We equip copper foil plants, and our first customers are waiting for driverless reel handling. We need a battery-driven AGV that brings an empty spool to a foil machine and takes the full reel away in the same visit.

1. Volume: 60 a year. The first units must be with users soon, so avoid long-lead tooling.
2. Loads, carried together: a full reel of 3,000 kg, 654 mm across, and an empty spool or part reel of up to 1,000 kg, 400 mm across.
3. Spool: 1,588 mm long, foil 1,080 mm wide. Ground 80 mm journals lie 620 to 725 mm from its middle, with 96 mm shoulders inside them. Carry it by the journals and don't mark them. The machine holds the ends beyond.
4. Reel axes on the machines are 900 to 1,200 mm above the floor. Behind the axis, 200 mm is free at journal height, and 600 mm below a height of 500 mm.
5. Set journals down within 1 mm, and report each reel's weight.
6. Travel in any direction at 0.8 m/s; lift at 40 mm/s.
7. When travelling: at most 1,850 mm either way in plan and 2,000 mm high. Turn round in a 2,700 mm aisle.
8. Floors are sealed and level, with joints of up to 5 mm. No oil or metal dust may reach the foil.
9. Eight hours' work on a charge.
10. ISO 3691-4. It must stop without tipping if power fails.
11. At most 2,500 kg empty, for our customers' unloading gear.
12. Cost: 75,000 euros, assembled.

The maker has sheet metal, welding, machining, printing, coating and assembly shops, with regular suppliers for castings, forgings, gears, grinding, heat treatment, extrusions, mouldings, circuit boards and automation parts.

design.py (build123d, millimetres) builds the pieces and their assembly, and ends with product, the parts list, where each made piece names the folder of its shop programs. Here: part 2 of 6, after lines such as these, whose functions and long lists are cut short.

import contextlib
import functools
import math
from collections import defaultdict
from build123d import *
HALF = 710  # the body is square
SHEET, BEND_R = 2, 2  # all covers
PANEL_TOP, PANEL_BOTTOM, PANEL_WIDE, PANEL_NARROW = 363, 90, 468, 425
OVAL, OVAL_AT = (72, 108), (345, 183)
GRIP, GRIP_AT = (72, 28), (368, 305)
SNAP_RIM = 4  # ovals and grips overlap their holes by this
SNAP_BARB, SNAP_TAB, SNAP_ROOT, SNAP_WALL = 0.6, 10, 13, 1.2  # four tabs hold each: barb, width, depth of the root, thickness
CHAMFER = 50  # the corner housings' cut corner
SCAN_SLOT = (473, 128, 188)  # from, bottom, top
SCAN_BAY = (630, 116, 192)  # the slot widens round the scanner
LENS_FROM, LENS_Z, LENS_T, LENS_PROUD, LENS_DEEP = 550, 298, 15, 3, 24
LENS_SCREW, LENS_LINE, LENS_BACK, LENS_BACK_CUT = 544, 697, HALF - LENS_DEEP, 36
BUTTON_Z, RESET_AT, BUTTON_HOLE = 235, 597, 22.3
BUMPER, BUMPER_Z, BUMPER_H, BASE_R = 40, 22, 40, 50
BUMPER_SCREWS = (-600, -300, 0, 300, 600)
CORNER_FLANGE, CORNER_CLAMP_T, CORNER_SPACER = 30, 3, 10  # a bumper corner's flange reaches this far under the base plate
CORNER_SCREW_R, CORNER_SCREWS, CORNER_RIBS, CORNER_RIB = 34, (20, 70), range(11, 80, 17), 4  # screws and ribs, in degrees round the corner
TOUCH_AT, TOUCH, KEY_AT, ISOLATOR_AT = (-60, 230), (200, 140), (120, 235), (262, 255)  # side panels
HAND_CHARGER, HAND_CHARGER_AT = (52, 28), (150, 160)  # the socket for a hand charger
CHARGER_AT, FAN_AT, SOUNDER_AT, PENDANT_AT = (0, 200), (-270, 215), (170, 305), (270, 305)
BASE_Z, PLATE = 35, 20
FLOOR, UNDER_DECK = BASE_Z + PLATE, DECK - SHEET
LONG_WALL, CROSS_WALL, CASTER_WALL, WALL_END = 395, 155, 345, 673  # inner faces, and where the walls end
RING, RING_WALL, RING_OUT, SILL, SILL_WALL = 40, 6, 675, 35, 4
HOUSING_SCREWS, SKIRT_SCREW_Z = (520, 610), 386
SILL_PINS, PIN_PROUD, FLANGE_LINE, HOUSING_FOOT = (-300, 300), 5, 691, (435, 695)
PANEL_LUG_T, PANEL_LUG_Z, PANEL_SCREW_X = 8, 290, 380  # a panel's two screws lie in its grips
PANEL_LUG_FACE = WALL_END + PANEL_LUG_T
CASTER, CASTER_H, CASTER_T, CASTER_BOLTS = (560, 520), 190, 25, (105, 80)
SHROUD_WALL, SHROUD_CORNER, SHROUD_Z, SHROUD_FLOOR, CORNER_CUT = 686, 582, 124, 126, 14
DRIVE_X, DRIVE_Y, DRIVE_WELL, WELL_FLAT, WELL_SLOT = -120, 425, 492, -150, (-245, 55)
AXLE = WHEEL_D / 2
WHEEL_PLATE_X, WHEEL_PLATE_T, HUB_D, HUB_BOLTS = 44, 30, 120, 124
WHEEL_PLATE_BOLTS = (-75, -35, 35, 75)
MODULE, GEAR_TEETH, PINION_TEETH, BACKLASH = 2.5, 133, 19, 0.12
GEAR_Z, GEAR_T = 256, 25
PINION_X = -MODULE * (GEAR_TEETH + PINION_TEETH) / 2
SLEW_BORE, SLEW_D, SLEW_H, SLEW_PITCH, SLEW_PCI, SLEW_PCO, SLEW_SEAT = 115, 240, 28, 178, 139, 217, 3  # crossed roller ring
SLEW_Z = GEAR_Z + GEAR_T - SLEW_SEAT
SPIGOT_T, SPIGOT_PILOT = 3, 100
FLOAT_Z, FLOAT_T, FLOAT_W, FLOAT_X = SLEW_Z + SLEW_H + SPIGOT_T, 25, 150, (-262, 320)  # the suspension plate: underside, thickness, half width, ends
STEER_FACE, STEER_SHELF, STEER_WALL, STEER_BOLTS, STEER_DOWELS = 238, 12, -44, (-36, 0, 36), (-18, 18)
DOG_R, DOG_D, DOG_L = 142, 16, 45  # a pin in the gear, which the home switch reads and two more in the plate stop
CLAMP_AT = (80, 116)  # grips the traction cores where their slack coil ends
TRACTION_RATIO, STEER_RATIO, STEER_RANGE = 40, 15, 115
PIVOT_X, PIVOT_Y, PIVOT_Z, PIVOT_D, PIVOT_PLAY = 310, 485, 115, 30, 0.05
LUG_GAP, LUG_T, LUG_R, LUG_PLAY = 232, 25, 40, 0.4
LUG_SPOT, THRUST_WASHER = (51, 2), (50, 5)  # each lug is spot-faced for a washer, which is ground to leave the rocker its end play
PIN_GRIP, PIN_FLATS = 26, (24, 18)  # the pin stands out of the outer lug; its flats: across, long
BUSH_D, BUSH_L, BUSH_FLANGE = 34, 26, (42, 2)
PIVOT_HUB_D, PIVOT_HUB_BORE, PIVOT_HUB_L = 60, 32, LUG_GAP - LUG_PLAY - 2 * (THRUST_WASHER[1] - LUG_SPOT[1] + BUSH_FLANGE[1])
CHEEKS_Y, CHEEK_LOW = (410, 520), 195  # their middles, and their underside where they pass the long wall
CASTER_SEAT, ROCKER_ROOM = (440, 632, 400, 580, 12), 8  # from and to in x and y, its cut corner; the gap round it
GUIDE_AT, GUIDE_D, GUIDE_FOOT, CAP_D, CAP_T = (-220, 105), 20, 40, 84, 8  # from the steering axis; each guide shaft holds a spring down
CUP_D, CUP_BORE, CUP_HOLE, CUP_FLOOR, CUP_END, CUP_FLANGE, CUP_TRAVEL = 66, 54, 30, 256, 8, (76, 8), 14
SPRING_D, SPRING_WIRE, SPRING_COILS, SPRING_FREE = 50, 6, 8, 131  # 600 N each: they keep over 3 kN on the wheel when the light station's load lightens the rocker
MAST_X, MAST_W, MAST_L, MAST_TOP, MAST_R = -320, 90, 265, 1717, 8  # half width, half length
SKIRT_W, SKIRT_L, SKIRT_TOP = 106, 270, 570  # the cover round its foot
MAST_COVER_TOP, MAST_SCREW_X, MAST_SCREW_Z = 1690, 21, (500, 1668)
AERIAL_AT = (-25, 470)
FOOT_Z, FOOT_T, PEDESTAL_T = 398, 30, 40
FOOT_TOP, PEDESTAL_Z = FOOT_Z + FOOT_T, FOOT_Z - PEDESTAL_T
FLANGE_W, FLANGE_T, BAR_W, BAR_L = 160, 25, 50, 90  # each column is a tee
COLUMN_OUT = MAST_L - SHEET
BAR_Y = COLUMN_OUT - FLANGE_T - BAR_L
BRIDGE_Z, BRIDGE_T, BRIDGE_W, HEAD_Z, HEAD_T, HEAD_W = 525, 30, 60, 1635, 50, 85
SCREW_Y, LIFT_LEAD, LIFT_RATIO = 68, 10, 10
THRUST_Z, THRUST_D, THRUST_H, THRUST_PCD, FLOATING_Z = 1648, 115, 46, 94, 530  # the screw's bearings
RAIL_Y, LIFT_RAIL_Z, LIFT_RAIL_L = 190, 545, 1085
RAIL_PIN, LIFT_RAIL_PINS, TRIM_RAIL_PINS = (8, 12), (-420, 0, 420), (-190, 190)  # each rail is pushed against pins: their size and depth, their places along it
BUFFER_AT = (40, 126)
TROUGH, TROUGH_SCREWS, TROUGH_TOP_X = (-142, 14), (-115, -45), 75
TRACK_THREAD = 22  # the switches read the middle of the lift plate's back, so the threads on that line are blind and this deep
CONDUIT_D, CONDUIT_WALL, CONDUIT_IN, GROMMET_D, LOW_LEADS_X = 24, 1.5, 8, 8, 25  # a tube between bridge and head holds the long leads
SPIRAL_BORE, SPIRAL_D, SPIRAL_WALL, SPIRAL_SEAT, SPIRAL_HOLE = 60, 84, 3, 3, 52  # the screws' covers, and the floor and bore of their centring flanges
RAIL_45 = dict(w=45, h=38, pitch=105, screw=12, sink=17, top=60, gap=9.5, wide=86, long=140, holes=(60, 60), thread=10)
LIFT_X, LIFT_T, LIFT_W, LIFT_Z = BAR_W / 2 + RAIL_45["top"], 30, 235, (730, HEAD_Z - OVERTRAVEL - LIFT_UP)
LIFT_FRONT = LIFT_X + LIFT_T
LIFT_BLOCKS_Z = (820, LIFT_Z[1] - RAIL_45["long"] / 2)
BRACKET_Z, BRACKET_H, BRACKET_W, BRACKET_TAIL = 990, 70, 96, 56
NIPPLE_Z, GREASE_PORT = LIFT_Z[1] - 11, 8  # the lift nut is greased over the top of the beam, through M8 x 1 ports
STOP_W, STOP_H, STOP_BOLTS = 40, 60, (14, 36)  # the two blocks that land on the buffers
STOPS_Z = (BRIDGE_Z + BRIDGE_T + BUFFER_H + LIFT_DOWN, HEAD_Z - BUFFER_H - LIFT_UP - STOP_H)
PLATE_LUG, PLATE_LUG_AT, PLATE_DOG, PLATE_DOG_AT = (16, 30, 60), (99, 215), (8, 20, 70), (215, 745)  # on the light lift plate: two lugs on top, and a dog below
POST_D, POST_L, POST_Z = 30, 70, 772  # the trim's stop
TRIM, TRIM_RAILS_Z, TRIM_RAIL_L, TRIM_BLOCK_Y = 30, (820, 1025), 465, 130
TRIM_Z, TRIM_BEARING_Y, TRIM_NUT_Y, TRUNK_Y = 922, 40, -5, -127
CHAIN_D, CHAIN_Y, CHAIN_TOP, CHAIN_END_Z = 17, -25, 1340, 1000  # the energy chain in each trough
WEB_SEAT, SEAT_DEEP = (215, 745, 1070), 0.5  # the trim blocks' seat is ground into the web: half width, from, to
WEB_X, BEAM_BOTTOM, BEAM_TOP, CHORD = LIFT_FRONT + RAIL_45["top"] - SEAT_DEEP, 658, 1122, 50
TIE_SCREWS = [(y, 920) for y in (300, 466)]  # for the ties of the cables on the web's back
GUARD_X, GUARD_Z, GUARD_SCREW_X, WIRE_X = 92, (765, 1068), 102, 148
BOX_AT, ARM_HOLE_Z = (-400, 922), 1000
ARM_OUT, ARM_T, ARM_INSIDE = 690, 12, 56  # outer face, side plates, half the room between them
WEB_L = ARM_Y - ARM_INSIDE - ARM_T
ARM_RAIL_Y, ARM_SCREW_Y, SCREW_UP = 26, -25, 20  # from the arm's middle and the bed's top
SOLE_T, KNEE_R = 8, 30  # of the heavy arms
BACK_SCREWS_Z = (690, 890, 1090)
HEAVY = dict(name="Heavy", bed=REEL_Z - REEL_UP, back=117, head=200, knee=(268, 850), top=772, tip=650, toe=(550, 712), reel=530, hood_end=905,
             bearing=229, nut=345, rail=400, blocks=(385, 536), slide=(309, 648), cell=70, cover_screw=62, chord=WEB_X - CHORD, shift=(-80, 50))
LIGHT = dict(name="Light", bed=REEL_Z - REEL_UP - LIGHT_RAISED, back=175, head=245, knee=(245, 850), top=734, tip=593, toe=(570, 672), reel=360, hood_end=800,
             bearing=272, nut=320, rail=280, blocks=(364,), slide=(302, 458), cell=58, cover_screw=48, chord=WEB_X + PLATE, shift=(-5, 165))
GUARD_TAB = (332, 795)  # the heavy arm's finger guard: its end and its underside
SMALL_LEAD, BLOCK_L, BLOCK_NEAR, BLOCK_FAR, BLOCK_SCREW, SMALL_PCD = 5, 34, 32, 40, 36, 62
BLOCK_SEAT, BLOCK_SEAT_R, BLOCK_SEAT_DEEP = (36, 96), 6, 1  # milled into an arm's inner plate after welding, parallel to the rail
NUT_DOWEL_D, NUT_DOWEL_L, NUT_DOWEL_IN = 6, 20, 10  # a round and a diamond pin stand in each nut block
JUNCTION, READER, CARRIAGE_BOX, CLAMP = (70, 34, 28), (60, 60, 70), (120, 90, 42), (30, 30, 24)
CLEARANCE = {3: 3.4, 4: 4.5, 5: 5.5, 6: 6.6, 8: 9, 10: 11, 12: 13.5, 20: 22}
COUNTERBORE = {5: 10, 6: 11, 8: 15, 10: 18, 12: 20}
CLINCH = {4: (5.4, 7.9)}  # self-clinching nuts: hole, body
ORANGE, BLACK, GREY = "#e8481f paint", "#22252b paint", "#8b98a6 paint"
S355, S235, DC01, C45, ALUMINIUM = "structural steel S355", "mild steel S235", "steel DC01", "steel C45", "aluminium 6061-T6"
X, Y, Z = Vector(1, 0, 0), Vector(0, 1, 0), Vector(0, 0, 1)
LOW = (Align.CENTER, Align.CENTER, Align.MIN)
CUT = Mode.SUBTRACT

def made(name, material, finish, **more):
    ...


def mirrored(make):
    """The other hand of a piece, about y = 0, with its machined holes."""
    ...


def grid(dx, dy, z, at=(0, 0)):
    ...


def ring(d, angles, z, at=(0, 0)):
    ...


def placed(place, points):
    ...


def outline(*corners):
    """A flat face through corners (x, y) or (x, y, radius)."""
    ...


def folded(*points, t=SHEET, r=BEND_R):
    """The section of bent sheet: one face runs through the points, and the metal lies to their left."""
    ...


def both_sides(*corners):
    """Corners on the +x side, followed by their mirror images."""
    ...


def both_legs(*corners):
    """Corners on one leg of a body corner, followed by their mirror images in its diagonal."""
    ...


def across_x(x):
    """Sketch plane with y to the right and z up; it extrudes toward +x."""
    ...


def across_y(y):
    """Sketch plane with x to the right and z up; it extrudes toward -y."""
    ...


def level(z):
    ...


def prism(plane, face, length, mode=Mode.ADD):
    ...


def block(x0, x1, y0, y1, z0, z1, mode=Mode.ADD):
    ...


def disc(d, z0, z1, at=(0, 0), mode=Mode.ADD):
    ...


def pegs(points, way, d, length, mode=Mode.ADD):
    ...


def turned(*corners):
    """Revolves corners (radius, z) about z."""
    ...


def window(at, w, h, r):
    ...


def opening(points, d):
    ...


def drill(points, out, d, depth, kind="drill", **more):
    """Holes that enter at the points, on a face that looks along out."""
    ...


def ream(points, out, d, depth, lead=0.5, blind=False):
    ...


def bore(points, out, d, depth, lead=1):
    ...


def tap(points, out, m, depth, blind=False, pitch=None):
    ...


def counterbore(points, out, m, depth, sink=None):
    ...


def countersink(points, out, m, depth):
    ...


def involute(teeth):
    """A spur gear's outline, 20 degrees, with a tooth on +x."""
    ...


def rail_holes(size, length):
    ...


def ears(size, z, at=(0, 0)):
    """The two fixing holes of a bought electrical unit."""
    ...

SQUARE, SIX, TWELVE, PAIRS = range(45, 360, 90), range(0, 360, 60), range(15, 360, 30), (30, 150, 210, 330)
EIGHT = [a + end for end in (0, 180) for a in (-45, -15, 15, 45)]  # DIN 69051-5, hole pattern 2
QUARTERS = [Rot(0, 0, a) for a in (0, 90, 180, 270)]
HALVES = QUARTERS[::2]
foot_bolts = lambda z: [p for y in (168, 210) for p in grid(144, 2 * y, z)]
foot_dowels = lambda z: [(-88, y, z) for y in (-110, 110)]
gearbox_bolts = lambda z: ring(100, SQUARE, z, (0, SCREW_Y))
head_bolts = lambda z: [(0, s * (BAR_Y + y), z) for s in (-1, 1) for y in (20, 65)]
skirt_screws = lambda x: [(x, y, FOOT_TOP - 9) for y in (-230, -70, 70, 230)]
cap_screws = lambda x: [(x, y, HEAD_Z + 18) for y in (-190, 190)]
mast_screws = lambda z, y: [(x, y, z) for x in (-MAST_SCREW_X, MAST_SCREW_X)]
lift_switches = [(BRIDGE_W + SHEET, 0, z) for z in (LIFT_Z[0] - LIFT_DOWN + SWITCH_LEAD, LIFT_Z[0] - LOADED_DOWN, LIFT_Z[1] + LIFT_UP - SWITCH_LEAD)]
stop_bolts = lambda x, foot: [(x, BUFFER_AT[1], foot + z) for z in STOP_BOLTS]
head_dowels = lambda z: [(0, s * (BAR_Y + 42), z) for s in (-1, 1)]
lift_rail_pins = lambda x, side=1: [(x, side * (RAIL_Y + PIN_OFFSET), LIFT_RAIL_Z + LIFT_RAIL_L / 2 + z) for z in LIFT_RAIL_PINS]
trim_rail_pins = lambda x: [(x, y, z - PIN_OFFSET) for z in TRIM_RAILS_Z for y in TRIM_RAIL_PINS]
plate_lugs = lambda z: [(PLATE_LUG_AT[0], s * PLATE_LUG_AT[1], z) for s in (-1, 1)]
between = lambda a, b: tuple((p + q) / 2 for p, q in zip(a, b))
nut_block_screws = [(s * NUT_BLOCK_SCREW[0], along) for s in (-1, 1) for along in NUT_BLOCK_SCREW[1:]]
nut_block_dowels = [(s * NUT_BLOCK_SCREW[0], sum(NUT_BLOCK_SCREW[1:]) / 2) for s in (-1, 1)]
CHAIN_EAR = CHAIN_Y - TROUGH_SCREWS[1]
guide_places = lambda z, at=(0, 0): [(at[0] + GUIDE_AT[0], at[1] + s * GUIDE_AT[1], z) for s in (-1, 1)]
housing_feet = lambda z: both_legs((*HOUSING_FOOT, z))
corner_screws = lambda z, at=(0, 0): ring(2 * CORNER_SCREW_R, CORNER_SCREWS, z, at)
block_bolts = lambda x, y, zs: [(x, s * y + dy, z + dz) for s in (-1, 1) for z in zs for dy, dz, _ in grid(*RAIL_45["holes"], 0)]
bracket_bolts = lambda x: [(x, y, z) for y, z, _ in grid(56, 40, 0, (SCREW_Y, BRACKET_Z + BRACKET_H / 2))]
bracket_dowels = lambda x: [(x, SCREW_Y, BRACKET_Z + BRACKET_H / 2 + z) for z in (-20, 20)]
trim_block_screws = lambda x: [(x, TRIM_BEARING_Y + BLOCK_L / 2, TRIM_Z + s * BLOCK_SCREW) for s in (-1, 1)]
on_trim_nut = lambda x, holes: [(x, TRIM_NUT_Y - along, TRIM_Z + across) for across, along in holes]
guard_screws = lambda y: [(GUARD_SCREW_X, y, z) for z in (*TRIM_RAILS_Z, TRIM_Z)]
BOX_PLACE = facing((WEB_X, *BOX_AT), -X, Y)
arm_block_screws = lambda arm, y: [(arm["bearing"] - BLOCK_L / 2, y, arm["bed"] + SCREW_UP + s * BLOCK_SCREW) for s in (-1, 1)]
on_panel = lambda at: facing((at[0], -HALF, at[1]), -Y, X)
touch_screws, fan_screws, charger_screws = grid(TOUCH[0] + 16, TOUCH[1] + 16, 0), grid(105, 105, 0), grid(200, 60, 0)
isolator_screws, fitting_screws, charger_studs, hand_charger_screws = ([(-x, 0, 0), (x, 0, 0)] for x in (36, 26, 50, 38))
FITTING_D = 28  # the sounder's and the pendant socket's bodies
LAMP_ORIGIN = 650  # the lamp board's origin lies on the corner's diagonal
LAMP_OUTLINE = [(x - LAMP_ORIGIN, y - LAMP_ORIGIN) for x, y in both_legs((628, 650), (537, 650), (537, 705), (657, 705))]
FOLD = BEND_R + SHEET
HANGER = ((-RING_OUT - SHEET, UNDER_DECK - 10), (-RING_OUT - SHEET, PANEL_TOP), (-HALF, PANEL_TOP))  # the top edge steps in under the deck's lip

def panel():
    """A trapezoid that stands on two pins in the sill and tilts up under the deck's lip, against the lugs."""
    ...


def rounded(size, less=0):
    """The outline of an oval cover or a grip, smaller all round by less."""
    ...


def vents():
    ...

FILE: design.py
@made("Control panel", DC01, ORANGE)
def make_control_panel():
    with BuildPart() as sheet:
        panel()
        vents()
        prism(Plane(on_panel(TOUCH_AT)), outline(*((x, y, 3) for x, y, _ in grid(*TOUCH, 0))), -SHEET, CUT)
        pegs([on_panel(KEY_AT).position], Y, BUTTON_HOLE, SHEET, CUT)
        pegs([on_panel(ISOLATOR_AT).position], Y, 62, SHEET, CUT)
        prism(Plane(on_panel(HAND_CHARGER_AT)), outline(*((x, y, 3) for x, y, _ in grid(*HAND_CHARGER, 0))), -SHEET, CUT)
        pegs(placed(on_panel(TOUCH_AT), touch_screws) + placed(on_panel(HAND_CHARGER_AT), hand_charger_screws), Y, CLINCH[4][0], SHEET, CUT)
    return sheet.part


@made("Charging panel", DC01, ORANGE)
def make_charging_panel():
    with BuildPart() as sheet:
        panel()
        vents()
        pegs(placed(on_panel(CHARGER_AT), charger_studs), Y, 32, SHEET, CUT)
        pegs([on_panel(CHARGER_AT).position], Y, 14, SHEET, CUT)
        pegs(placed(on_panel(CHARGER_AT), charger_screws), Y, CLINCH[4][0], SHEET, CUT)
        for at in (SOUNDER_AT, PENDANT_AT):
            pegs([on_panel(at).position], Y, FITTING_D + 1, SHEET, CUT)
            pegs(placed(on_panel(at), fitting_screws), Y, CLINCH[4][0], SHEET, CUT)
    return sheet.part


def snap_in(size, deep, back):
    """A rim that lies on the panel, and a collar with four slit tabs; each springs from the collar's deep end, and its barb catches behind the sheet."""
    play, slit = 0.2, 1
    prism(level(0), rounded(size), 2)
    prism(level(0), rounded(size, SNAP_RIM + play), -deep)
    for turn in QUARTERS:
        edge, catch = size[turn not in HALVES] / 2 - SNAP_RIM, -SHEET - play
        with Locations(turn * Pos(edge - play, 0, 0)):
            for side in (-1, 1):
                block(-SNAP_WALL - 2, 1, side * SNAP_TAB / 2, side * (SNAP_TAB / 2 + slit), -SNAP_ROOT, 0, CUT)
            block(-SNAP_WALL - 2, 1, -SNAP_TAB / 2, SNAP_TAB / 2, -slit, 0, CUT)
        barb = outline((edge - play - 0.5, catch), (edge, catch), (edge + SNAP_BARB, catch - back - 0.01), (edge + SNAP_BARB, catch - back - 0.5), (edge - play, -7), (edge - play - 0.5, -7))
        prism(Plane(turn * across_y(SNAP_TAB / 2).location), barb, SNAP_TAB)


@made("Oval cover", "PA12", "#3a3634 plastic")
def make_oval_cover():
    deep = SNAP_ROOT + 4
    with BuildPart() as cover:
        snap_in(OVAL, deep, SNAP_BARB)  # sloped backs, so that it can be prised out
        prism(level(0), rounded(OVAL, SNAP_RIM + 0.2 + SNAP_WALL), -deep, CUT)
        block(-4, 4, -OVAL[1] / 2, 3 - OVAL[1] / 2, 0, 1, CUT)  # for a screwdriver
    return cover.part


GRIP_DEEP, GRIP_FLOOR, GRIP_BUSH = HALF - PANEL_LUG_FACE, 3, (8, 14, 1)  # the steel bush in its floor: body, flange, the flange's thickness


@made("Panel grip", "PA12", "#e4e0d8 plastic")
def make_panel_grip():
    """Its floor is screwed to the frame's lug"""
    with BuildPart() as grip:
        snap_in(GRIP, GRIP_DEEP, 0)
        prism(level(2), rounded(GRIP, SNAP_RIM + 0.2 + SNAP_WALL), GRIP_FLOOR - GRIP_DEEP - 2, CUT)
        disc(GRIP_BUSH[0], -GRIP_DEEP, 0, (PANEL_SCREW_X - GRIP_AT[0], 0), CUT)
    return grip.part


def corner_half(keep):
    """A corner is folded in two halves, as its slots run through both bends; they meet on its diagonal."""
    corner, gap, foot = HALF - CHAMFER, 2, PANEL_NARROW - 3
    prism(level(FLOOR + FOLD), folded((HALF, foot), (HALF, corner), (corner, HALF), (foot, HALF)), PANEL_TOP - FLOOR - 2 * FOLD)
    for leg, inward in ((across_y(HALF), SHEET), (across_x(HALF), -SHEET)):
        prism(leg, outline((foot, FLOOR + FOLD), (PANEL_WIDE + gap, PANEL_TOP - FOLD), (foot, PANEL_TOP - FOLD)), inward, CUT)
    hanger = folded(*((-y, z) for y, z in ((-HALF, PANEL_TOP - FOLD - 1), *HANGER[::-1])))
    tab = folded((SHROUD_WALL, FLOOR), (HALF, FLOOR), (HALF, FLOOR + FOLD + 1))
    for section, start, end in ((hanger, HOUSING_SCREWS[0] - 35, HOUSING_SCREWS[1] + 25), (tab, HOUSING_FOOT[0] - 10, HOUSING_FOOT[0] + 10)):
        prism(across_x(start), section, end - start)
        prism(across_y(end), section, end - start)
    block(SCAN_SLOT[0], HALF, SCAN_SLOT[0], HALF, *SCAN_SLOT[1:], CUT)
    block(SCAN_BAY[0], HALF, SCAN_BAY[0], HALF, *SCAN_BAY[1:], CUT)
    block(LENS_FROM - 2, HALF, LENS_FROM - 2, HALF, LENS_Z - 0.3, LENS_Z + LENS_T + 0.3, CUT)
    pegs([(HALF - CHAMFER / 2, HALF - CHAMFER / 2, BUTTON_Z)], -(X + Y).normalized(), BUTTON_HOLE, SHEET + 1, CUT)
    pegs([(HALF, RESET_AT, BUTTON_Z)], -X, BUTTON_HOLE, SHEET, CUT)
    pegs([(a, RING_OUT, SKIRT_SCREW_Z) for a in HOUSING_SCREWS], Y, CLEARANCE[5], SHEET, CUT)
    pegs([(RING_OUT, a, SKIRT_SCREW_Z) for a in HOUSING_SCREWS], X, CLEARANCE[5], SHEET, CUT)
    pegs(housing_feet(FLOOR), Z, CLEARANCE[5], SHEET, CUT)
    split(bisect_by=Plane((0, 0, 0), z_dir=X - Y), keep=keep)


@made("Corner housing", DC01, BLACK)
def make_corner_housing():
    with BuildPart() as housing:
        corner_half(Keep.TOP)
    return housing.part


@made("Corner cheek", DC01, BLACK)
def make_corner_cheek():
    with BuildPart() as cheek:
        corner_half(Keep.BOTTOM)
    return cheek.part


@made("Lamp lens", "acrylic", "#2dff8a plastic")
def make_lamp_lens():
    """The LEDs shine into its back edge, and the plate leads their light to the outer one."""
    out, skin, back = HALF + LENS_PROUD, HALF - SHEET, LENS_BACK
    with BuildPart() as lens:
        with BuildSketch(level(LENS_Z)):
            add(outline(*both_legs((HALF - CHAMFER + 1, out, 7), (LENS_FROM + out - skin, out), (LENS_FROM, skin), (LENS_SCREW - 9, skin), (LENS_SCREW - 9, back), (back - LENS_BACK_CUT, back, 10))))
        extrude(amount=LENS_T)
        tap(both_legs((LENS_SCREW, LENS_LINE, LENS_Z)), -Z, 3, 9, blind=True)
    return lens.part


@made("Lamp board", "FR4", "green")
def make_lamp_board():
    with BuildPart() as board:
        with BuildSketch():
            add(outline(*LAMP_OUTLINE))
            opening(both_legs((LENS_SCREW - LAMP_ORIGIN, LENS_LINE - LAMP_ORIGIN)), 3.2)
        extrude(amount=1.6)
    return board.part


# The bumper's sections: outward from the base plate's edge, and up
BUMPER_L, BUMPER_MID = 2 * (HALF - BASE_R), BASE_Z + PLATE / 2
BUMPER_TOP = BUMPER_Z + BUMPER_H
tee = lambda play: [(0, BUMPER_MID + 6 + play), (4 - play, BUMPER_MID + 6 + play), (4 - play, BUMPER_MID + 10 + play), (8 + play, BUMPER_MID + 10 + play),
                    (8 + play, BUMPER_MID - 10 - play), (4 - play, BUMPER_MID - 10 - play), (4 - play, BUMPER_MID - 6 - play), (0, BUMPER_MID - 6 - play)]
RUBBER_SECTION = [(0, BUMPER_Z), (BUMPER, BUMPER_Z, 6), (BUMPER, BUMPER_TOP, 8), (0, BUMPER_TOP), *tee(0.1)]
STRIP_X, STRIP_T, STRIP_W, STRIP_Z = 29, 5, 14, BUMPER_Z + BUMPER_H / 2  # the switch strip lies right behind the skin
STRIP_FRONT, STRIP_L, STRIP_END = STRIP_X + STRIP_T + 0.5, BUMPER_L + 12, 11  # a corner's strip ends this many degrees short, where the leads are joined
STRIP_POCKET = [(STRIP_X, STRIP_Z - 14), (BUMPER - 3, STRIP_Z - 14, 1), (BUMPER - 3, STRIP_Z - 4), (STRIP_FRONT, STRIP_Z - 3), (STRIP_FRONT, STRIP_Z + 3), (BUMPER - 3, STRIP_Z + 4),
                (BUMPER - 3, STRIP_Z + 14, 1), (STRIP_X, STRIP_Z + 14)]  # a rib on the skin presses it
RUBBER_CHAMBER = [(11, BUMPER_Z + 4, 2), (STRIP_X - 3, BUMPER_Z + 4, 2), (STRIP_X - 3, BUMPER_TOP - 4, 2), (11, BUMPER_TOP - 4, 2)]  # it gives way after the strip has tripped


@made("Bumper rail", "aluminium 6063-T6", "aluminium")
def make_bumper_rail():
    with BuildPart() as rail:
        prism(across_x(-BUMPER_L / 2), outline(*tee(0)), BUMPER_L)
        countersink([(x, 8, BUMPER_MID) for x in BUMPER_SCREWS], Y, 5, 8)
    return rail.part


@made("Bumper rubber", "rubber EPDM", "black rubber")
def make_bumper_rubber():
    with BuildPart() as rubber:
        with BuildSketch(across_x(-BUMPER_L / 2)):
            add(outline(*RUBBER_SECTION))
            add([outline(*RUBBER_CHAMBER), outline(*STRIP_POCKET)], mode=CUT)
        extrude(amount=BUMPER_L)
    return rubber.part


RIB_Z, GROOVE_Z = BUMPER_Z + 8, STRIP_Z + STRIP_W / 2 + 1  # the corner's strip is bonded to a wall, which ribs prop against the base plate
from_corner = lambda *corners: [(BASE_R + x, *rest) for x, *rest in corners]
BUMPER_CORNER_SECTION = from_corner((0, BASE_Z), (-CORNER_FLANGE, BASE_Z), (-CORNER_FLANGE, RIB_Z), (STRIP_X - 0.2, RIB_Z), (STRIP_X, GROOVE_Z), (STRIP_FRONT, GROOVE_Z),
                                    (STRIP_FRONT + 0.5, BUMPER_Z), (BUMPER, BUMPER_Z, 3), (BUMPER, BUMPER_TOP, 8), (0, BUMPER_TOP))
CORNER_POCKET = from_corner((5.5, RIB_Z), (STRIP_X - 4, RIB_Z), (STRIP_X - 4.5, FLOOR, 1), (6, FLOOR, 1))
CORNER_RELIEF = from_corner((STRIP_X - 8, RIB_Z), (STRIP_X + 1, RIB_Z), (STRIP_X + 1, GROOVE_Z), (STRIP_X - 8, GROOVE_Z))  # passes the ends of the straight strips


def sector(section, start, end, mode=Mode.ADD):
    revolve(Plane.XZ.rotated((0, 0, start)) * outline(*section), Axis.Z, end - start, mode=mode)


@made("Bumper corner", "rubber EPDM", "black rubber")
def make_bumper_corner():
    """It grips the base plate's corner between a lip above and a flange below, which is screwed on."""
    walls, lip = [0, *(a + s * CORNER_RIB / 2 for a in CORNER_RIBS for s in (-1, 1)), 90], CHAMFER + 2
    with BuildPart() as corner:
        sector(BUMPER_CORNER_SECTION, 0, 90)
        prism(level(FLOOR), outline((lip, 0), (lip, lip), (0, lip)), BUMPER_TOP - FLOOR)
        for start, end in zip(walls[::2], walls[1::2]):
            sector(CORNER_POCKET, start, end, CUT)
        for start, end in (walls[:2], walls[-2:]):
            sector(CORNER_RELIEF, start, end, CUT)
        pegs(corner_screws(RIB_Z), Z, CORNER_SPACER - 0.3, BASE_Z - RIB_Z, CUT)  # they grip the spacers
    return corner.part


@made("Corner clamp", S235, "zinc steel")
def make_corner_clamp():
    with BuildPart() as clamp:
        with BuildSketch(level(RIB_Z - CORNER_CLAMP_T)):
            Circle(BASE_R + 5)
            Circle(BASE_R - CORNER_FLANGE, mode=CUT)
            Rectangle(2 * BASE_R, 2 * BASE_R, align=(Align.MIN, Align.MIN), mode=Mode.INTERSECT)
            opening(corner_screws(0), CLEARANCE[5])
        extrude(amount=CORNER_CLAMP_T)
    return clamp.part


# ================================================================ drive units
FLOAT_TOP, GEAR_TOP = FLOAT_Z + FLOAT_T, GEAR_Z + GEAR_T
DOG_AT = (DOG_R, 0)
STOP_ANGLE = STEER_RANGE + 2 * math.degrees(math.asin(DOG_D / 2 / DOG_R))
steer_stops = lambda z: ring(2 * DOG_R, (-STOP_ANGLE, STOP_ANGLE), z)
steer_dowels = lambda z: [(PINION_X + STEER_WALL, y, z) for y in STEER_DOWELS]
clamp_place = lambda side: Pos(CLAMP_AT[0], side * CLAMP_AT[1], FLOAT_TOP) * Rot(0, 0, 90)
clamp_screws = lambda: [p for s in (-1, 1) for p in placed(clamp_place(s), ears(CLAMP, 0))]  # a pair for each end of the vehicle
guide_screws = lambda z: [(0, s * 27, z) for s in (-1, 1)]
wheel_plate_bolts = lambda z: [(WHEEL_PLATE_X + WHEEL_PLATE_T / 2, y, z) for y in WHEEL_PLATE_BOLTS]
hub_bolts = lambda x: [(x, y, z) for y, z, _ in grid(HUB_BOLTS, HUB_BOLTS, 0, (0, AXLE))]
steer_bolts = lambda z: [(PINION_X + STEER_WALL, y, z) for y in STEER_BOLTS]


@made("Suspension plate", S355, BLACK)
def make_suspension_plate():
    (x0, x1), tail = FLOAT_X, CHEEKS_Y[1] + PLATE - DRIVE_Y
    with BuildPart() as plate:
        with BuildSketch(level(FLOAT_Z)):
            add(outline((x0, -FLOAT_W, 40), (DOG_R, -FLOAT_W, 40), (x1, -tail, 10), (x1, tail, 10), (DOG_R, FLOAT_W, 40), (x0, FLOAT_W, 40)))
        extrude(amount=FLOAT_T)
        bore(guide_places(FLOAT_TOP), Z, CUP_D, FLOAT_T)
        bore([(0, 0, FLOAT_TOP)], Z, SPIGOT_PILOT, FLOAT_T)
        counterbore(ring(SLEW_PCI, TWELVE, FLOAT_TOP), Z, 8, FLOAT_T)
        drill(steer_bolts(FLOAT_TOP), Z, CLEARANCE[8], FLOAT_T)
        ream(steer_dowels(FLOAT_TOP), Z, 8, FLOAT_T)
        ream(steer_stops(FLOAT_TOP), Z, DOG_D, FLOAT_T)
        drill([(*DOG_AT, FLOAT_TOP)], Z, 12.5, FLOAT_T)
        tap(clamp_screws(), Z, 5, FLOAT_T)
    return plate.part


@made("Rocker cheek", S355, BLACK)
def make_rocker_cheek():
    tip, seat, nose = DRIVE_X + MODULE * (GEAR_TEETH + 2) / 2 + 7, CASTER_H + CASTER_T, PIVOT_Z - 44
    with BuildPart() as cheek:
        with BuildSketch(across_y(PLATE / 2)):
            add(outline((tip, FLOAT_Z), (tip, FLOAT_Z - 40, 10), (PIVOT_X - 40, nose, 35), (PIVOT_X + 45, nose, 35), (LONG_WALL - 18, CHEEK_LOW, 15), (CASTER_SEAT[0], CHEEK_LOW), (CASTER_SEAT[0], seat),
                        (CASTER_SEAT[1] - 12, seat), (CASTER_SEAT[1] - 12, seat + 25, 8), (LONG_WALL, FLOAT_Z, 40)))
            opening([(PIVOT_X, PIVOT_Z)], PIVOT_HUB_D + 0.4)
        extrude(amount=PLATE)
    return cheek.part


@made("Caster seat", S355, BLACK)
def make_caster_seat():
    x0, x1, y0, y1, cut = CASTER_SEAT
    with BuildPart() as seat:
        prism(level(CASTER_H), outline((x0, y0), (x1, y0, 5), (x1, y1 - cut), (x1 - cut, y1), (x0, y1, 5)), CASTER_T)
        drill(grid(*CASTER_BOLTS, CASTER_H + CASTER_T, CASTER), Z, CLEARANCE[12], CASTER_T)
    return seat.part


@made("Mirrored caster seat", S355, BLACK)
def make_mirrored_caster_seat():
    return mirrored(make_caster_seat)


@made("Pivot hub", S355, BLACK)
def make_pivot_hub():
    r, seat = PIVOT_HUB_D / 2, BUSH_D / 2
    half = [(PIVOT_HUB_BORE / 2, PIVOT_HUB_L / 2 - BUSH_L), (seat, PIVOT_HUB_L / 2 - BUSH_L), (seat, PIVOT_HUB_L / 2 - 1), (seat + 1, PIVOT_HUB_L / 2), (r, PIVOT_HUB_L / 2)]
    with BuildPart() as hub:
        turned(*half, *((x, -z) for x, z in half[::-1]))
    return hub.part


PIN_SEAT = LUG_GAP + 2 * LUG_T
PIN_L = PIN_SEAT + PIN_GRIP


@made("Pivot pin", "alloy steel 42CrMo4", "chrome")
def make_pivot_pin():
    """Its outer end has a thread for a puller, and flats for a spanner that lie along the lock screw's hole."""
    r = (PIVOT_D - PIVOT_PLAY) / 2
    with BuildPart() as pin:
        turned((0, 0), (r - 1, 0), (r, 1), (r, PIN_L - 1), (r - 1, PIN_L), (0, PIN_L))
        drill([(r, 0, PIN_SEAT - LUG_T / 2)], X, CLEARANCE[8], 2 * r)
        tap([(0, 0, PIN_L)], Z, 12, 18, blind=True)
        for side in (-1, 1):
            block(-PIVOT_D, PIVOT_D, side * PIN_FLATS[0] / 2, side * PIVOT_D, PIN_L - PIN_FLATS[1], PIN_L, CUT)
    return pin.part


WASHER_BORE = PIVOT_D + 0.5


@made("Thrust washer", "alloy steel 42CrMo4", "ground steel")
def make_thrust_washer():
    return sleeve(THRUST_WASHER[0], WASHER_BORE, 0, THRUST_WASHER[1])


SPIGOT_BORE, SPIGOT_D, SPIGOT_IN, SPIGOT_PLAY = 88, 164, 6, 0.08


@made("Slewing spigot", C45, "blackened steel")
def make_slewing_spigot():
    """Centres the slewing ring under the suspension plate, and keeps its outer ring clear."""
    r, low, high = SPIGOT_BORE / 2, (SLEW_BORE - SPIGOT_PLAY) / 2, (SPIGOT_PILOT - SPIGOT_PLAY) / 2
    with BuildPart() as spigot:
        turned((r, -SPIGOT_IN), (low - 1, -SPIGOT_IN), (low, 1 - SPIGOT_IN), (low, 0), (SPIGOT_D / 2, 0), (SPIGOT_D / 2, SPIGOT_T), (high, SPIGOT_T),
               (high, SPIGOT_T + SPIGOT_IN - 1), (high - 1, SPIGOT_T + SPIGOT_IN), (r, SPIGOT_T + SPIGOT_IN))
        drill(ring(SLEW_PCI, TWELVE, SPIGOT_T), Z, CLEARANCE[8], SPIGOT_T)
    return spigot.part


GEAR_SLOT, GEAR_RELIEF = (-10, 72, 32), 192  # the traction cable's way: from, to, width


@made("Steering gear", "alloy steel 42CrMo4", "blackened steel")
def make_steering_gear():
    with BuildPart() as gear:
        with BuildSketch(level(GEAR_Z)):
            Circle(DOG_R + 12)
            with Locations(((GEAR_SLOT[0] + GEAR_SLOT[1]) / 2, 0)):
                SlotCenterToCenter(GEAR_SLOT[1] - GEAR_SLOT[0], GEAR_SLOT[2], mode=CUT)
        extrude(amount=GEAR_T)
        bore([(0, 0, GEAR_TOP)], Z, SLEW_D + 0.16, SLEW_SEAT, 0.5)
        bore([(0, 0, SLEW_Z)], Z, GEAR_RELIEF, 1, 0)
        counterbore(wheel_plate_bolts(SLEW_Z), Z, 12, SLEW_Z - GEAR_Z, 13)
        tap(ring(SLEW_PCO, range(0, 360, 30), SLEW_Z), Z, 8, SLEW_Z - GEAR_Z)
        tap([(0, s * DOG_R, GEAR_TOP) for s in (-1, 1)], Z, 10, GEAR_T)  # for the fitter's lifting eyes
        ream([(*DOG_AT, GEAR_TOP)], Z, DOG_D, GEAR_T)
        tap(guide_screws(SLEW_Z - 1), Z, 5, SLEW_Z - 1 - GEAR_Z)
        prism(level(GEAR_Z), Face(involute(GEAR_TEETH).outer_wire(), [Wire.make_circle(DOG_R + 10)]), GEAR_T)
    return gear.part


PINION_Z, PINION_H, PINION_BORE, PINION_KEY = GEAR_Z - 3, 30, 20, (6, 12.8)


@made("Steering pinion", "alloy steel 42CrMo4", "blackened steel")
def make_steering_pinion():
    with BuildPart() as pinion:
        with BuildSketch():
            add(involute(PINION_TEETH))
            Circle(PINION_BORE / 2, mode=CUT)
            Rectangle(PINION_KEY[1], PINION_KEY[0], align=(Align.MIN, Align.CENTER), mode=CUT)  # DIN 6885 keyway
        extrude(amount=PINION_H)
    return pinion.part


STEER_BRACKET = (-56, 42, 48)  # from, to, half width

@made("Steering bracket", ALUMINIUM, "aluminium")
def make_steering_bracket():
    (x0, x1, w), height = STEER_BRACKET, FLOAT_Z - STEER_FACE
    with BuildPart() as bracket:
        block(x0, x1, -w, w, 0, STEER_SHELF)
        block(x0, 2 * STEER_WALL - x0, -w, w, 0, height)
        bore([(0, 0, 0)], -Z, 60, STEER_SHELF, 0.5)
        counterbore(ring(76, SQUARE, STEER_SHELF), Z, 5, STEER_SHELF)
        tap([(STEER_WALL, y, height) for y in STEER_BOLTS], Z, 8, 20, blind=True)
        ream([(STEER_WALL, y, height) for y in STEER_DOWELS], Z, 8, 16)
    return bracket.part


@made("Wheel plate", S355, BLACK)
def make_wheel_plate():
    x = WHEEL_PLATE_X + WHEEL_PLATE_T
    with BuildPart() as plate:
        with BuildSketch(across_x(WHEEL_PLATE_X)):
            add(outline(*both_sides((80, AXLE - 80, 18), (95, GEAR_Z), (16, GEAR_Z), (16, GEAR_Z - 40, 12))))
        extrude(amount=WHEEL_PLATE_T)
        bore([(x, 0, AXLE)], X, HUB_D, WHEEL_PLATE_T)
        tap(hub_bolts(x), X, 10, WHEEL_PLATE_T)
        tap(wheel_plate_bolts(GEAR_Z), Z, 12, 25, blind=True)
    return plate.part


LOOM_D, LOOM_Z, GUIDE_FLANGE = 18, 313, 5  # the traction cores cross the steering axis at this height, rising at 45 degrees


@made("Cable guide", "PA12", "black plastic")
def make_cable_guide():
    """Turns with the gear, and holds the traction cores clear of the tyre and the ring."""
    foot = SLEW_Z - 1
    with BuildPart() as guide:
        prism(level(foot), outline(*((x, y, 6) for x, y, _ in grid(20, 70, 0))), GUIDE_FLANGE)
        block(-10, 10, -13, 13, foot, LOOM_Z + 27)
        pegs([(30, 0, LOOM_Z - 30)], Z - X, LOOM_D, 85, CUT)
        pegs(guide_screws(foot), Z, CLEARANCE[5], GUIDE_FLANGE, CUT)
    return guide.part


CUP_PRESS = 0.06
CUP_Z, CUP_TOP = CUP_FLOOR - CUP_END, FLOAT_TOP + CUP_FLANGE[1]
SHOULDER_Z, CAP_Z = CUP_Z - CUP_TRAVEL, CUP_TOP + CUP_TRAVEL


def swing(reach, z):
    """How far the rocker turns while a point, reach beyond the guide shafts and at the height z, rises by the cups' travel."""
    radius = math.hypot(PIVOT_X - DRIVE_X - GUIDE_AT[0] + reach, z - PIVOT_Z)
    return round(math.degrees(math.asin((z - PIVOT_Z + CUP_TRAVEL) / radius) - math.asin((z - PIVOT_Z) / radius)), 3)


DROOP, BUMP = swing(GUIDE_FOOT / 2, SHOULDER_Z), swing(CUP_FLANGE[0] / 2, CUP_TOP)  # the wheel follows 9 mm of dip or hump


@made("Spring cup", C45, "blackened steel")
def make_spring_cup():
    r = (CUP_D + CUP_PRESS) / 2
    with BuildPart() as cup:
        turned((CUP_HOLE / 2, CUP_Z), (r - 1.5, CUP_Z), (r - 0.5, CUP_Z + 1), (r - 0.5, FLOAT_Z - 2), (r, FLOAT_Z), (r, FLOAT_TOP), (CUP_FLANGE[0] / 2, FLOAT_TOP), (CUP_FLANGE[0] / 2, CUP_TOP),
               (CUP_BORE / 2, CUP_TOP), (CUP_BORE / 2, CUP_FLOOR), (CUP_HOLE / 2, CUP_FLOOR))
    return cup.part


@made("Guide shaft", C45, "blackened steel")
def make_guide_shaft():
    """It passes the cup without touching; its shoulder and its cap end the rocker's swing."""
    r, foot = GUIDE_D / 2, GUIDE_FOOT / 2
    with BuildPart() as shaft:
        turned((0, FLOOR), (foot, FLOOR), (foot, SHOULDER_Z), (r, SHOULDER_Z), (r, CAP_Z - 1), (r - 1, CAP_Z), (0, CAP_Z))
        tap([(0, 0, CAP_Z)], Z, 10, 45, blind=True)
        tap([(0, 0, FLOOR)], -Z, 12, 24, blind=True)
        drill([(foot, 0, SHOULDER_Z - 40)], X, 10, GUIDE_FOOT)  # for a tommy bar
    return shaft.part


@made("Spring cap", S355, "zinc steel")
def make_spring_cap():
    return sleeve(CAP_D, CLEARANCE[10], 0, CAP_T)


@made("Suspension spring", "spring steel", "blue paint")
def make_suspension_spring():
    return sleeve(SPRING_D, SPRING_D - 2 * SPRING_WIRE, 0, CAP_Z - CUP_FLOOR)


# ================================================================ mast
BRIDGE_TOP, HEAD_TOP = BRIDGE_Z + BRIDGE_T, HEAD_Z + HEAD_T
twice = lambda points: [p for turn in HALVES for p in placed(turn, points)]
MAST_DUCT_X = 60
jacking_holes = lambda z: grid(90, 290, z)  # in foot and head, for the fitter's lifting eyes


@made("Mast foot", S355, BLACK)
def make_mast_foot():
    w = SKIRT_W - SHEET
    with BuildPart() as foot:
        with BuildSketch(level(FOOT_Z)):
            RectangleRounded(2 * w, 2 * COLUMN_OUT + 6, 5)
            for side in (-1, 1):
                window((side * MAST_DUCT_X, 0), 40, 40, 16)
        extrude(amount=FOOT_T)
        bore(twice([(0, SCREW_Y, FOOT_Z)]), -Z, 80, FOOT_T, 0.5)
        drill(twice(gearbox_bolts(FOOT_Z)), -Z, CLEARANCE[10], FOOT_T)
        drill(foot_bolts(FOOT_Z), -Z, CLEARANCE[20], FOOT_T)
        ream(foot_dowels(FOOT_Z), -Z, 16, FOOT_T)
        tap(jacking_holes(FOOT_Z), -Z, 8, FOOT_T)
        for side in (-1, 1):
            tap(skirt_screws(side * w), X * side, 5, 11, blind=True)
    return foot.part


@made("Column flange", S355, BLACK)
def make_column_flange():
    with BuildPart() as flange:
        block(-FLANGE_W / 2, FLANGE_W / 2, COLUMN_OUT - FLANGE_T, COLUMN_OUT, FOOT_TOP, HEAD_Z)
        tap(mast_screws(MAST_SCREW_Z[0], COLUMN_OUT), Y, 5, 12, blind=True)
    return flange.part


LIFT_RAIL_MIDDLE = LIFT_RAIL_Z + LIFT_RAIL_L / 2


@made("Rail bar", S355, BLACK)
def make_rail_bar():
    with BuildPart() as bar:
        block(-BAR_W / 2, BAR_W / 2, BAR_Y, BAR_Y + BAR_L, FOOT_TOP, HEAD_Z)
        for side in (-1, 1):
            tap([(side * BAR_W / 2, RAIL_Y, LIFT_RAIL_MIDDLE + z) for z in rail_holes(RAIL_45, LIFT_RAIL_L)], X * side, 12, BAR_W / 2)
            ream(lift_rail_pins(side * BAR_W / 2), X * side, *RAIL_PIN, blind=True)
        tap(head_bolts(HEAD_Z)[2:], Z, 12, 24, blind=True)
        ream(head_dowels(HEAD_Z)[1:], Z, 12, 18, blind=True)
    return bar.part


SCREW_HOLE, FLOATING_PRESS = 62, 0.02  # in bridge and head; the 6206 sits in an N7 bore


@made("Mast bridge", S355, BLACK)
def make_mast_bridge():
    with BuildPart() as bridge:
        with BuildSketch(level(BRIDGE_Z)):
            RectangleRounded(2 * BRIDGE_W, 2 * BAR_Y, 5)
        extrude(amount=BRIDGE_T)
        bore(twice([(0, SCREW_Y, BRIDGE_TOP)]), Z, SCREW_HOLE - FLOATING_PRESS, BRIDGE_TOP - FLOATING_Z)
        bore(twice([(0, SCREW_Y, FLOATING_Z)]), Z, 54, FLOATING_Z - BRIDGE_Z, 0)
        drill([*twice(gearbox_bolts(BRIDGE_TOP)), (0, 0, BRIDGE_TOP)], Z, 20, BRIDGE_T)  # for the driver, and the conduit's leads
        drill([(0, 0, BRIDGE_TOP)], Z, CONDUIT_D + 0.2, CONDUIT_IN, "counterbore")
        drill(twice([(LOW_LEADS_X, 0, BRIDGE_TOP)]), Z, 12, BRIDGE_T)  # for the leads of the low switches
        tap(twice([(*BUFFER_AT, BRIDGE_TOP)]), Z, 8, BRIDGE_T)
        for side in (-1, 1):
            tap([(side * BRIDGE_W, side * y, BRIDGE_Z + BRIDGE_T / 2) for y in TROUGH_SCREWS], X * side, 5, 11, blind=True)
    return bridge.part


@made("Mast head", S355, BLACK)
def make_mast_head():
    with BuildPart() as head:
        with BuildSketch(level(HEAD_Z)):
            RectangleRounded(2 * HEAD_W, 2 * COLUMN_OUT, 10)
        extrude(amount=HEAD_T)
        bore(twice([(0, SCREW_Y, HEAD_TOP)]), Z, THRUST_D, HEAD_TOP - THRUST_Z)
        bore(twice([(0, SCREW_Y, THRUST_Z)]), Z, SCREW_HOLE, THRUST_Z - HEAD_Z, 0)
        tap(twice(ring(THRUST_PCD, TWELVE, THRUST_Z, (0, SCREW_Y))), Z, 8, THRUST_Z - HEAD_Z)
        drill(head_bolts(HEAD_TOP), Z, CLEARANCE[12], HEAD_T)
        drill([(0, 0, HEAD_TOP)], Z, 9, HEAD_T)  # for the laser's cable
        tap([(0, 0, HEAD_TOP)], Z, 12, 9, blind=True, pitch=1.5)  # for its gland
        drill([(0, 0, HEAD_Z)], -Z, CONDUIT_D + 0.5, CONDUIT_IN + 2, blind=True)
        with Locations((0, 0, HEAD_Z + CONDUIT_IN + 2)):  # the drill's point
            Cone((CONDUIT_D + 0.5) / 2, 0, 0.3 * (CONDUIT_D + 0.5), align=LOW, mode=CUT)
        ream(head_dowels(HEAD_TOP), Z, 12, HEAD_T)  # they set the screws' bearings over the rails
        tap(jacking_holes(HEAD_TOP), Z, 8, HEAD_T)
        tap(twice([(*BUFFER_AT, HEAD_Z)]), -Z, 8, 20, blind=True)
        tap(twice([(TROUGH_TOP_X, y, HEAD_Z) for y in TROUGH_SCREWS]), -Z, 5, 12, blind=True)
        for side in (-1, 1):
            tap(mast_screws(MAST_SCREW_Z[1], side * COLUMN_OUT), Y * side, 5, 12, blind=True)
            tap(cap_screws(side * HEAD_W), X * side, 5, 12, blind=True)
    return head.part


@made("Mast cover", DC01, BLACK)
def make_mast_cover():
    leg = LIFT_W + 2
    with BuildPart() as cover:
        prism(level(FOOT_TOP + 12), folded((MAST_W, leg), (MAST_W, MAST_L), (-MAST_W, MAST_L), (-MAST_W, leg), r=MAST_R), MAST_COVER_TOP - FOOT_TOP - 12)
        pegs([p for z in MAST_SCREW_Z for p in mast_screws(z, COLUMN_OUT)], Y, CLEARANCE[5], SHEET, CUT)
    return cover.part


@made("Foot cover", DC01, BLACK)
def make_foot_cover():
    """Its lip lies over the room of the couplings, low enough for the lift plate to sink into its buffer."""
    lip, relief = -BRIDGE_W - 6, LIFT_W + 6
    with BuildPart() as cover:
        prism(level(FOOT_Z + 2), folded((-SKIRT_W, SKIRT_L - SHEET - 0.5), (-SKIRT_W, -SKIRT_L), (SKIRT_W, -SKIRT_L)), SKIRT_TOP - FOOT_Z - 2)
        block(-SKIRT_W, lip, -relief, relief, BRIDGE_TOP - FOLD, SKIRT_TOP, CUT)
        prism(across_y(LIFT_W), folded((lip, BRIDGE_TOP), (-SKIRT_W, BRIDGE_TOP), (-SKIRT_W, BRIDGE_TOP - FOLD - 1)), 2 * LIFT_W)
        for y0, y1 in ((-TROUGH[1] - 2, 13 - CHAIN_Y), (-TROUGH[0] - 4, 2 - TROUGH[0])):  # round the trough's walls and the chain
            block(-LIFT_X, lip, y0, y1, BRIDGE_TOP - SHEET, BRIDGE_TOP, CUT)
        pegs(skirt_screws(-SKIRT_W), X, CLEARANCE[5], SHEET, CUT)
        pegs([(-SKIRT_W, *AERIAL_AT)], X, 10.3, SHEET, CUT)
    return cover.part


laser_screws = lambda z: grid(70, 50, z)


@made("Mast cap", DC01, BLACK)
def make_mast_cap():
    w, end, r = HEAD_W + SHEET, COLUMN_OUT - 1, MAST_R
    with BuildPart() as cap:
        prism(across_y(LIFT_W), folded((w, HEAD_Z + 6), (w, MAST_TOP), (-w, MAST_TOP), (-w, HEAD_Z + 6), r=r), 2 * LIFT_W)
        prism(across_x(r + SHEET - w), folded((end, HEAD_TOP + 1), (end, MAST_TOP), (-end, MAST_TOP), (-end, HEAD_TOP + 1), r=r), 2 * (w - r - SHEET))
        pegs(laser_screws(MAST_TOP), -Z, CLEARANCE[5], SHEET, CUT)
        disc(20, MAST_TOP - SHEET, MAST_TOP, mode=CUT)
        for side in (-1, 1):
            pegs(cap_screws(side * w), X * -side, CLEARANCE[5], SHEET, CUT)
    return cap.part


@made("Cable trough", DC01, BLACK)
def make_cable_trough():  # guides the energy chain, and keeps it off the other lift's screw
    (y0, y1), lip, below = TROUGH, LIFT_X - 3, HEAD_Z - 10
    with BuildPart() as trough:
        prism(level(BRIDGE_Z), folded((lip, y1), (BRIDGE_W, y1), (BRIDGE_W, y0), (lip, y0)), below - BRIDGE_Z)
        prism(across_y(y1 - FOLD), folded((LIFT_X, HEAD_Z), (BRIDGE_W, HEAD_Z), (BRIDGE_W, below)), y1 - y0 - 2 * FOLD)
        pegs([(BRIDGE_W, y, BRIDGE_Z + BRIDGE_T / 2) for y in TROUGH_SCREWS], X, CLEARANCE[5], SHEET, CUT)
        pegs([(TROUGH_TOP_X, y, HEAD_Z) for y in TROUGH_SCREWS], -Z, CLEARANCE[5], SHEET, CUT)
        pegs(lift_switches, -X, 12.3, SHEET, CUT)
    return trough.part


@made("Conduit", S235, BLACK)
def make_conduit():  # keeps the leads of the laser and the upper switches clear of the nut brackets
    with BuildPart() as tube:
        disc(CONDUIT_D, BRIDGE_TOP - CONDUIT_IN, HEAD_Z + CONDUIT_IN)
        disc(CONDUIT_D - 2 * CONDUIT_WALL, BRIDGE_TOP - CONDUIT_IN, HEAD_Z + CONDUIT_IN, mode=CUT)
        drill([(CONDUIT_D / 2, 0, lift_switches[-1][2])], X, GROMMET_D, CONDUIT_D)
    return tube.part


CUP_PILOT, CUP_RIM, CUP_RECESS, CUP_OUT = (SCREW_HOLE - 0.2, 6), 12, SPIRAL_D + 1, SPIRAL_D + 6


@made("Spiral cup", ALUMINIUM, "aluminium")
def make_spiral_cup():  # centres a screw cover's wide end on the bridge or the head
    (pilot, deep), hole = CUP_PILOT, SPIRAL_HOLE / 2
    with BuildPart() as cup:
        turned((hole, -deep), (pilot / 2 - 0.5, -deep), (pilot / 2, 0.5 - deep), (pilot / 2, 0), (CUP_OUT / 2, 0), (CUP_OUT / 2, CUP_RIM), (CUP_RECESS / 2 + 0.5, CUP_RIM),
               (CUP_RECESS / 2, CUP_RIM - 0.5), (CUP_RECESS / 2, SPIRAL_SEAT), (hole, SPIRAL_SEAT))
    return cup.part


LIFT_NUT = dict(d=75, flange=110, flats=85, t=16, long=90, pcd=93)  # DIN 69051, 50 x 10
SAFETY_NUT_L = 40
COLLAR_SKIRT, COLLAR_OUT, COLLAR_NOSE = (LIFT_NUT["d"] + 0.2, 5), LIFT_NUT["d"] + 6, (SPIRAL_BORE - 0.5, 13)


@made("Spiral collar", ALUMINIUM, "aluminium")
def make_spiral_collar():  # centres a screw cover's narrow end on the nut
    (skirt, deep), (nose, high), hole = COLLAR_SKIRT, COLLAR_NOSE, SPIRAL_HOLE / 2
    with BuildPart() as collar:
        turned((hole, 0), (skirt / 2, 0), (skirt / 2, 0.5 - deep), (skirt / 2 + 0.5, -deep), (COLLAR_OUT / 2, -deep), (COLLAR_OUT / 2, SPIRAL_SEAT), (nose / 2, SPIRAL_SEAT),
               (nose / 2, high - 1), (nose / 2 - 1, high), (hole, high))
    return collar.part


# ================================================================ carriages
FIXTURE_HOLES = [(LIFT_FRONT, -70, z) for z in (LIFT_Z[0] + 25, LIFT_Z[1] - 25)]  # the mill holds the plate by them


@made("Lift plate", S355, BLACK)
def make_lift_plate():
    with BuildPart() as plate:
        with BuildSketch(across_x(LIFT_X)):
            with Locations((0, sum(LIFT_Z) / 2)):
                RectangleRounded(2 * LIFT_W, LIFT_Z[1] - LIFT_Z[0], 8)
            window((TRUNK_Y - 5, TRIM_Z + 5), 50, 94, 20)
        extrude(amount=LIFT_T)
        counterbore(block_bolts(LIFT_FRONT, RAIL_Y, LIFT_BLOCKS_Z), X, 10, LIFT_T)
        counterbore(bracket_bolts(LIFT_FRONT), X, 12, LIFT_T)
        ream(bracket_dowels(LIFT_FRONT), X, 12, LIFT_T)
        tap([(LIFT_FRONT, y, z) for z in TRIM_RAILS_Z for y in rail_holes(RAIL_45, TRIM_RAIL_L) if y != 0], X, 12, LIFT_T)
        tap([(LIFT_FRONT, 0, z) for z in (POST_Z, *TRIM_RAILS_Z)], X, 12, TRACK_THREAD, blind=True)
        tap([p for foot in STOPS_Z for p in stop_bolts(LIFT_FRONT, foot)], X, 12, LIFT_T)
        ream([*trim_rail_pins(LIFT_FRONT), between(*trim_block_screws(LIFT_FRONT))], X, *RAIL_PIN, blind=True)
        tap([(LIFT_FRONT, SCREW_Y, NIPPLE_Z)], X, GREASE_PORT, LIFT_T, pitch=1)
        tap(plate_lugs(LIFT_Z[1]), Z, 8, 14, blind=True)
        tap([(LIFT_FRONT, *PLATE_DOG_AT)], X, 5, 11, blind=True)
        tap([(LIFT_X, TRUNK_Y + CHAIN_EAR, CHAIN_END_Z)], -X, 5, 11, blind=True)
        drill(trim_block_screws(LIFT_FRONT) + FIXTURE_HOLES, X, CLEARANCE[6], LIFT_T)
        for side in (-1, 1):
            tap(guard_screws(side * LIFT_W), Y * side, 5, 11, blind=True)
    return plate.part


@made("Plate lug", S235, BLACK)
def make_plate_lug():
    with BuildPart() as lug:
        Box(*PLATE_LUG, align=LOW)
        drill([(0, 0, PLATE_LUG[2])], Z, CLEARANCE[8], PLATE_LUG[2])
    return lug.part


@made("Plate dog", S235, BLACK)
def make_plate_dog():
    (t, wide, long), (y, z) = PLATE_DOG, PLATE_DOG_AT
    with BuildPart() as dog:
        block(LIFT_FRONT, LIFT_FRONT + t, y - wide / 2, y + wide / 2, z + 12 - long, z + 12)
        drill([(LIFT_FRONT + t, y, z)], X, CLEARANCE[5], t)
    return dog.part


@made("Trim guard", DC01, BLACK)
def make_trim_guard():
    """Closes the gap between lift plate and beam, at the ends of the trim rails."""
    with BuildPart() as guard:
        with BuildSketch(across_y(SHEET)):
            with Locations(((GUARD_X + WEB_X - 2) / 2, sum(GUARD_Z) / 2)):
                RectangleRounded(WEB_X - 2 - GUARD_X, GUARD_Z[1] - GUARD_Z[0], 3)
            opening([p[::2] for p in guard_screws(0)], CLEARANCE[5])
            window((WIRE_X, TRIM_Z + 26), 24, 76, 11)
        extrude(amount=SHEET)
    return guard.part


@made("Nut bracket", C45, "blackened steel")
def make_nut_bracket():
    with BuildPart() as bracket:
        block(-BRACKET_TAIL, LIFT_X, SCREW_Y - BRACKET_W / 2, SCREW_Y + BRACKET_W / 2, BRACKET_Z, BRACKET_Z + BRACKET_H)
        bore([(0, SCREW_Y, BRACKET_Z)], -Z, LIFT_NUT["d"], BRACKET_H)
        tap(ring(LIFT_NUT["pcd"], EIGHT, BRACKET_Z, (0, SCREW_Y)), -Z, 10, 18, blind=True)
        tap(bracket_bolts(LIFT_X), X, 12, 22, blind=True)
        ream(bracket_dowels(LIFT_X), X, 12, 20)
    return bracket.part


@made("Stop block", C45, "blackened steel")
def make_stop_block():
    with BuildPart() as stop:
        block(BAR_W / 2, LIFT_X, BUFFER_AT[1] - STOP_W / 2, BUFFER_AT[1] + STOP_W / 2, 0, STOP_H)
        drill(stop_bolts(LIFT_X, 0), X, CLEARANCE[12], LIFT_X - BAR_W / 2)
    return stop.part


POST_GRIP = 27


@made("Stop post", C45, "blackened steel")
def make_stop_post():
    with BuildPart() as post:
        disc(POST_D, 0, POST_L)
        chamfer(post.edges().filter_by(GeomType.CIRCLE), 1)
        disc(CLEARANCE[12], 0, POST_L, mode=CUT)
        disc(COUNTERBORE[12], POST_GRIP, POST_L, mode=CUT)
    return post.part


@made("Beam web", S355, BLACK)
def make_beam_web():
    front = WEB_X + PLATE
    with BuildPart() as web:
        with BuildSketch(across_x(WEB_X)):
            with Locations((0, (BEAM_BOTTOM + BEAM_TOP) / 2)):
                Rectangle(2 * WEB_L, BEAM_TOP - BEAM_BOTTOM)
            window((TRIM_BEARING_Y + 100, TRIM_Z), 274, 94, 10)  # the trim drive lies in it
            window((0, POST_Z), 2 * TRIM + POST_D, POST_D + 8, 8)  # its ends stop the trim
        extrude(amount=PLATE)
        block(WEB_X, WEB_X + SEAT_DEEP, -WEB_SEAT[0], WEB_SEAT[0], *WEB_SEAT[1:], CUT)
        drill(block_bolts(front, TRIM_BLOCK_Y, TRIM_RAILS_Z), X, CLEARANCE[10], PLATE)
        drill(on_trim_nut(front, nut_block_screws), X, CLEARANCE[6], PLATE)
        ream(on_trim_nut(WEB_X + SEAT_DEEP, nut_block_dowels), -X, NUT_DOWEL_D, PLATE - SEAT_DEEP)
        tap([(front, *p) for p in TIE_SCREWS], X, 6, PLATE)
        tap([(front, y, z) for _, y, z in placed(BOX_PLACE, ears(CARRIAGE_BOX, 0))], X, 5, PLATE)
    return web.part


@made("Beam chord", S355, BLACK)
def make_beam_chord():
    with BuildPart() as chord:
        block(0, CHORD, -WEB_L, WEB_L, 0, CHORD)
    return chord.part


def arm_plate(arm, guard=(), knee_r=8):
    """An L of plate, from y = 0 to its thickness."""
    knee = [arm["knee"]] if arm["knee"][0] != arm["head"] else []
    prism(across_y(ARM_T), outline((arm["back"], BEAM_BOTTOM, 6), (arm["toe"][0], BEAM_BOTTOM, 20), (arm["tip"], arm["toe"][1], 10), (arm["tip"], arm["top"], 4), (arm["knee"][0], arm["top"], knee_r),
                                   *guard, *knee, (arm["head"], BEAM_TOP, 6), (arm["back"], BEAM_TOP, 3)), ARM_T)
    tap([(arm["back"], ARM_T / 2, z) for z in BACK_SCREWS_Z], -X, 5, 12, blind=True)


arm_fixture_holes = lambda arm: [(arm["chord"] + CHORD / 2, 0, z) for z in (BEAM_BOTTOM + 2 * CHORD, BEAM_TOP - 3 * CHORD)]  # between the beam's chords


def bearing_block_seat(arm):
    x, _, z = between(*arm_block_screws(arm, 0))
    prism(across_y(ARM_T), outline(*((a, b, BLOCK_SEAT_R) for a, b, _ in grid(*BLOCK_SEAT, 0, (x, z)))), BLOCK_SEAT_DEEP, CUT)
    drill(arm_block_screws(arm, 0) + arm_fixture_holes(arm), -Y, CLEARANCE[6], ARM_T)
    ream([(x, 0, z)], -Y, 8, ARM_T)


@made("Heavy outer plate", S355, BLACK)
def make_heavy_outer_plate():
    with BuildPart() as plate:
        arm_plate(HEAVY, [(HEAVY["knee"][0], GUARD_TAB[1], 8), (*GUARD_TAB, 4), (GUARD_TAB[0], HEAVY["knee"][1], 6)])
    return plate.part


@made("Heavy inner plate", S355, BLACK)
def make_heavy_inner_plate():
    with BuildPart() as plate:
        arm_plate(HEAVY, knee_r=KNEE_R)
        pegs([(WIRE_X, 0, ARM_HOLE_Z)], Y, 32, ARM_T, CUT)
        bearing_block_seat(HEAVY)
    return plate.part


@made("Mirrored heavy inner plate", S355, BLACK)
def make_mirrored_heavy_inner_plate():
    return mirrored(make_heavy_inner_plate)


@made("Light outer plate", S355, BLACK)
def make_light_outer_plate():
    with BuildPart() as plate:
        arm_plate(LIGHT)
    return plate.part


BLOCK_LUG_TOP = SCREW_UP + BLOCK_SCREW + 15


@made("Light inner plate", S355, BLACK)
def make_light_inner_plate():
    with BuildPart() as plate:
        arm_plate(LIGHT)
        x, z = LIGHT["bearing"], LIGHT["bed"] + BLOCK_LUG_TOP
        lug = outline((x - BLOCK_L, LIGHT["bed"]), (x + 2 * KNEE_R, LIGHT["bed"]), (x + 2 * KNEE_R, LIGHT["top"]), (x, LIGHT["top"], KNEE_R - 6), (x, z, 6), (x - BLOCK_L, z))
        prism(across_y(ARM_T), lug, ARM_T)  # for the bearing block; its foot rounds the knee
        bearing_block_seat(LIGHT)
    return plate.part


@made("Mirrored light inner plate", S355, BLACK)
def make_mirrored_light_inner_plate():
    return mirrored(make_light_inner_plate)
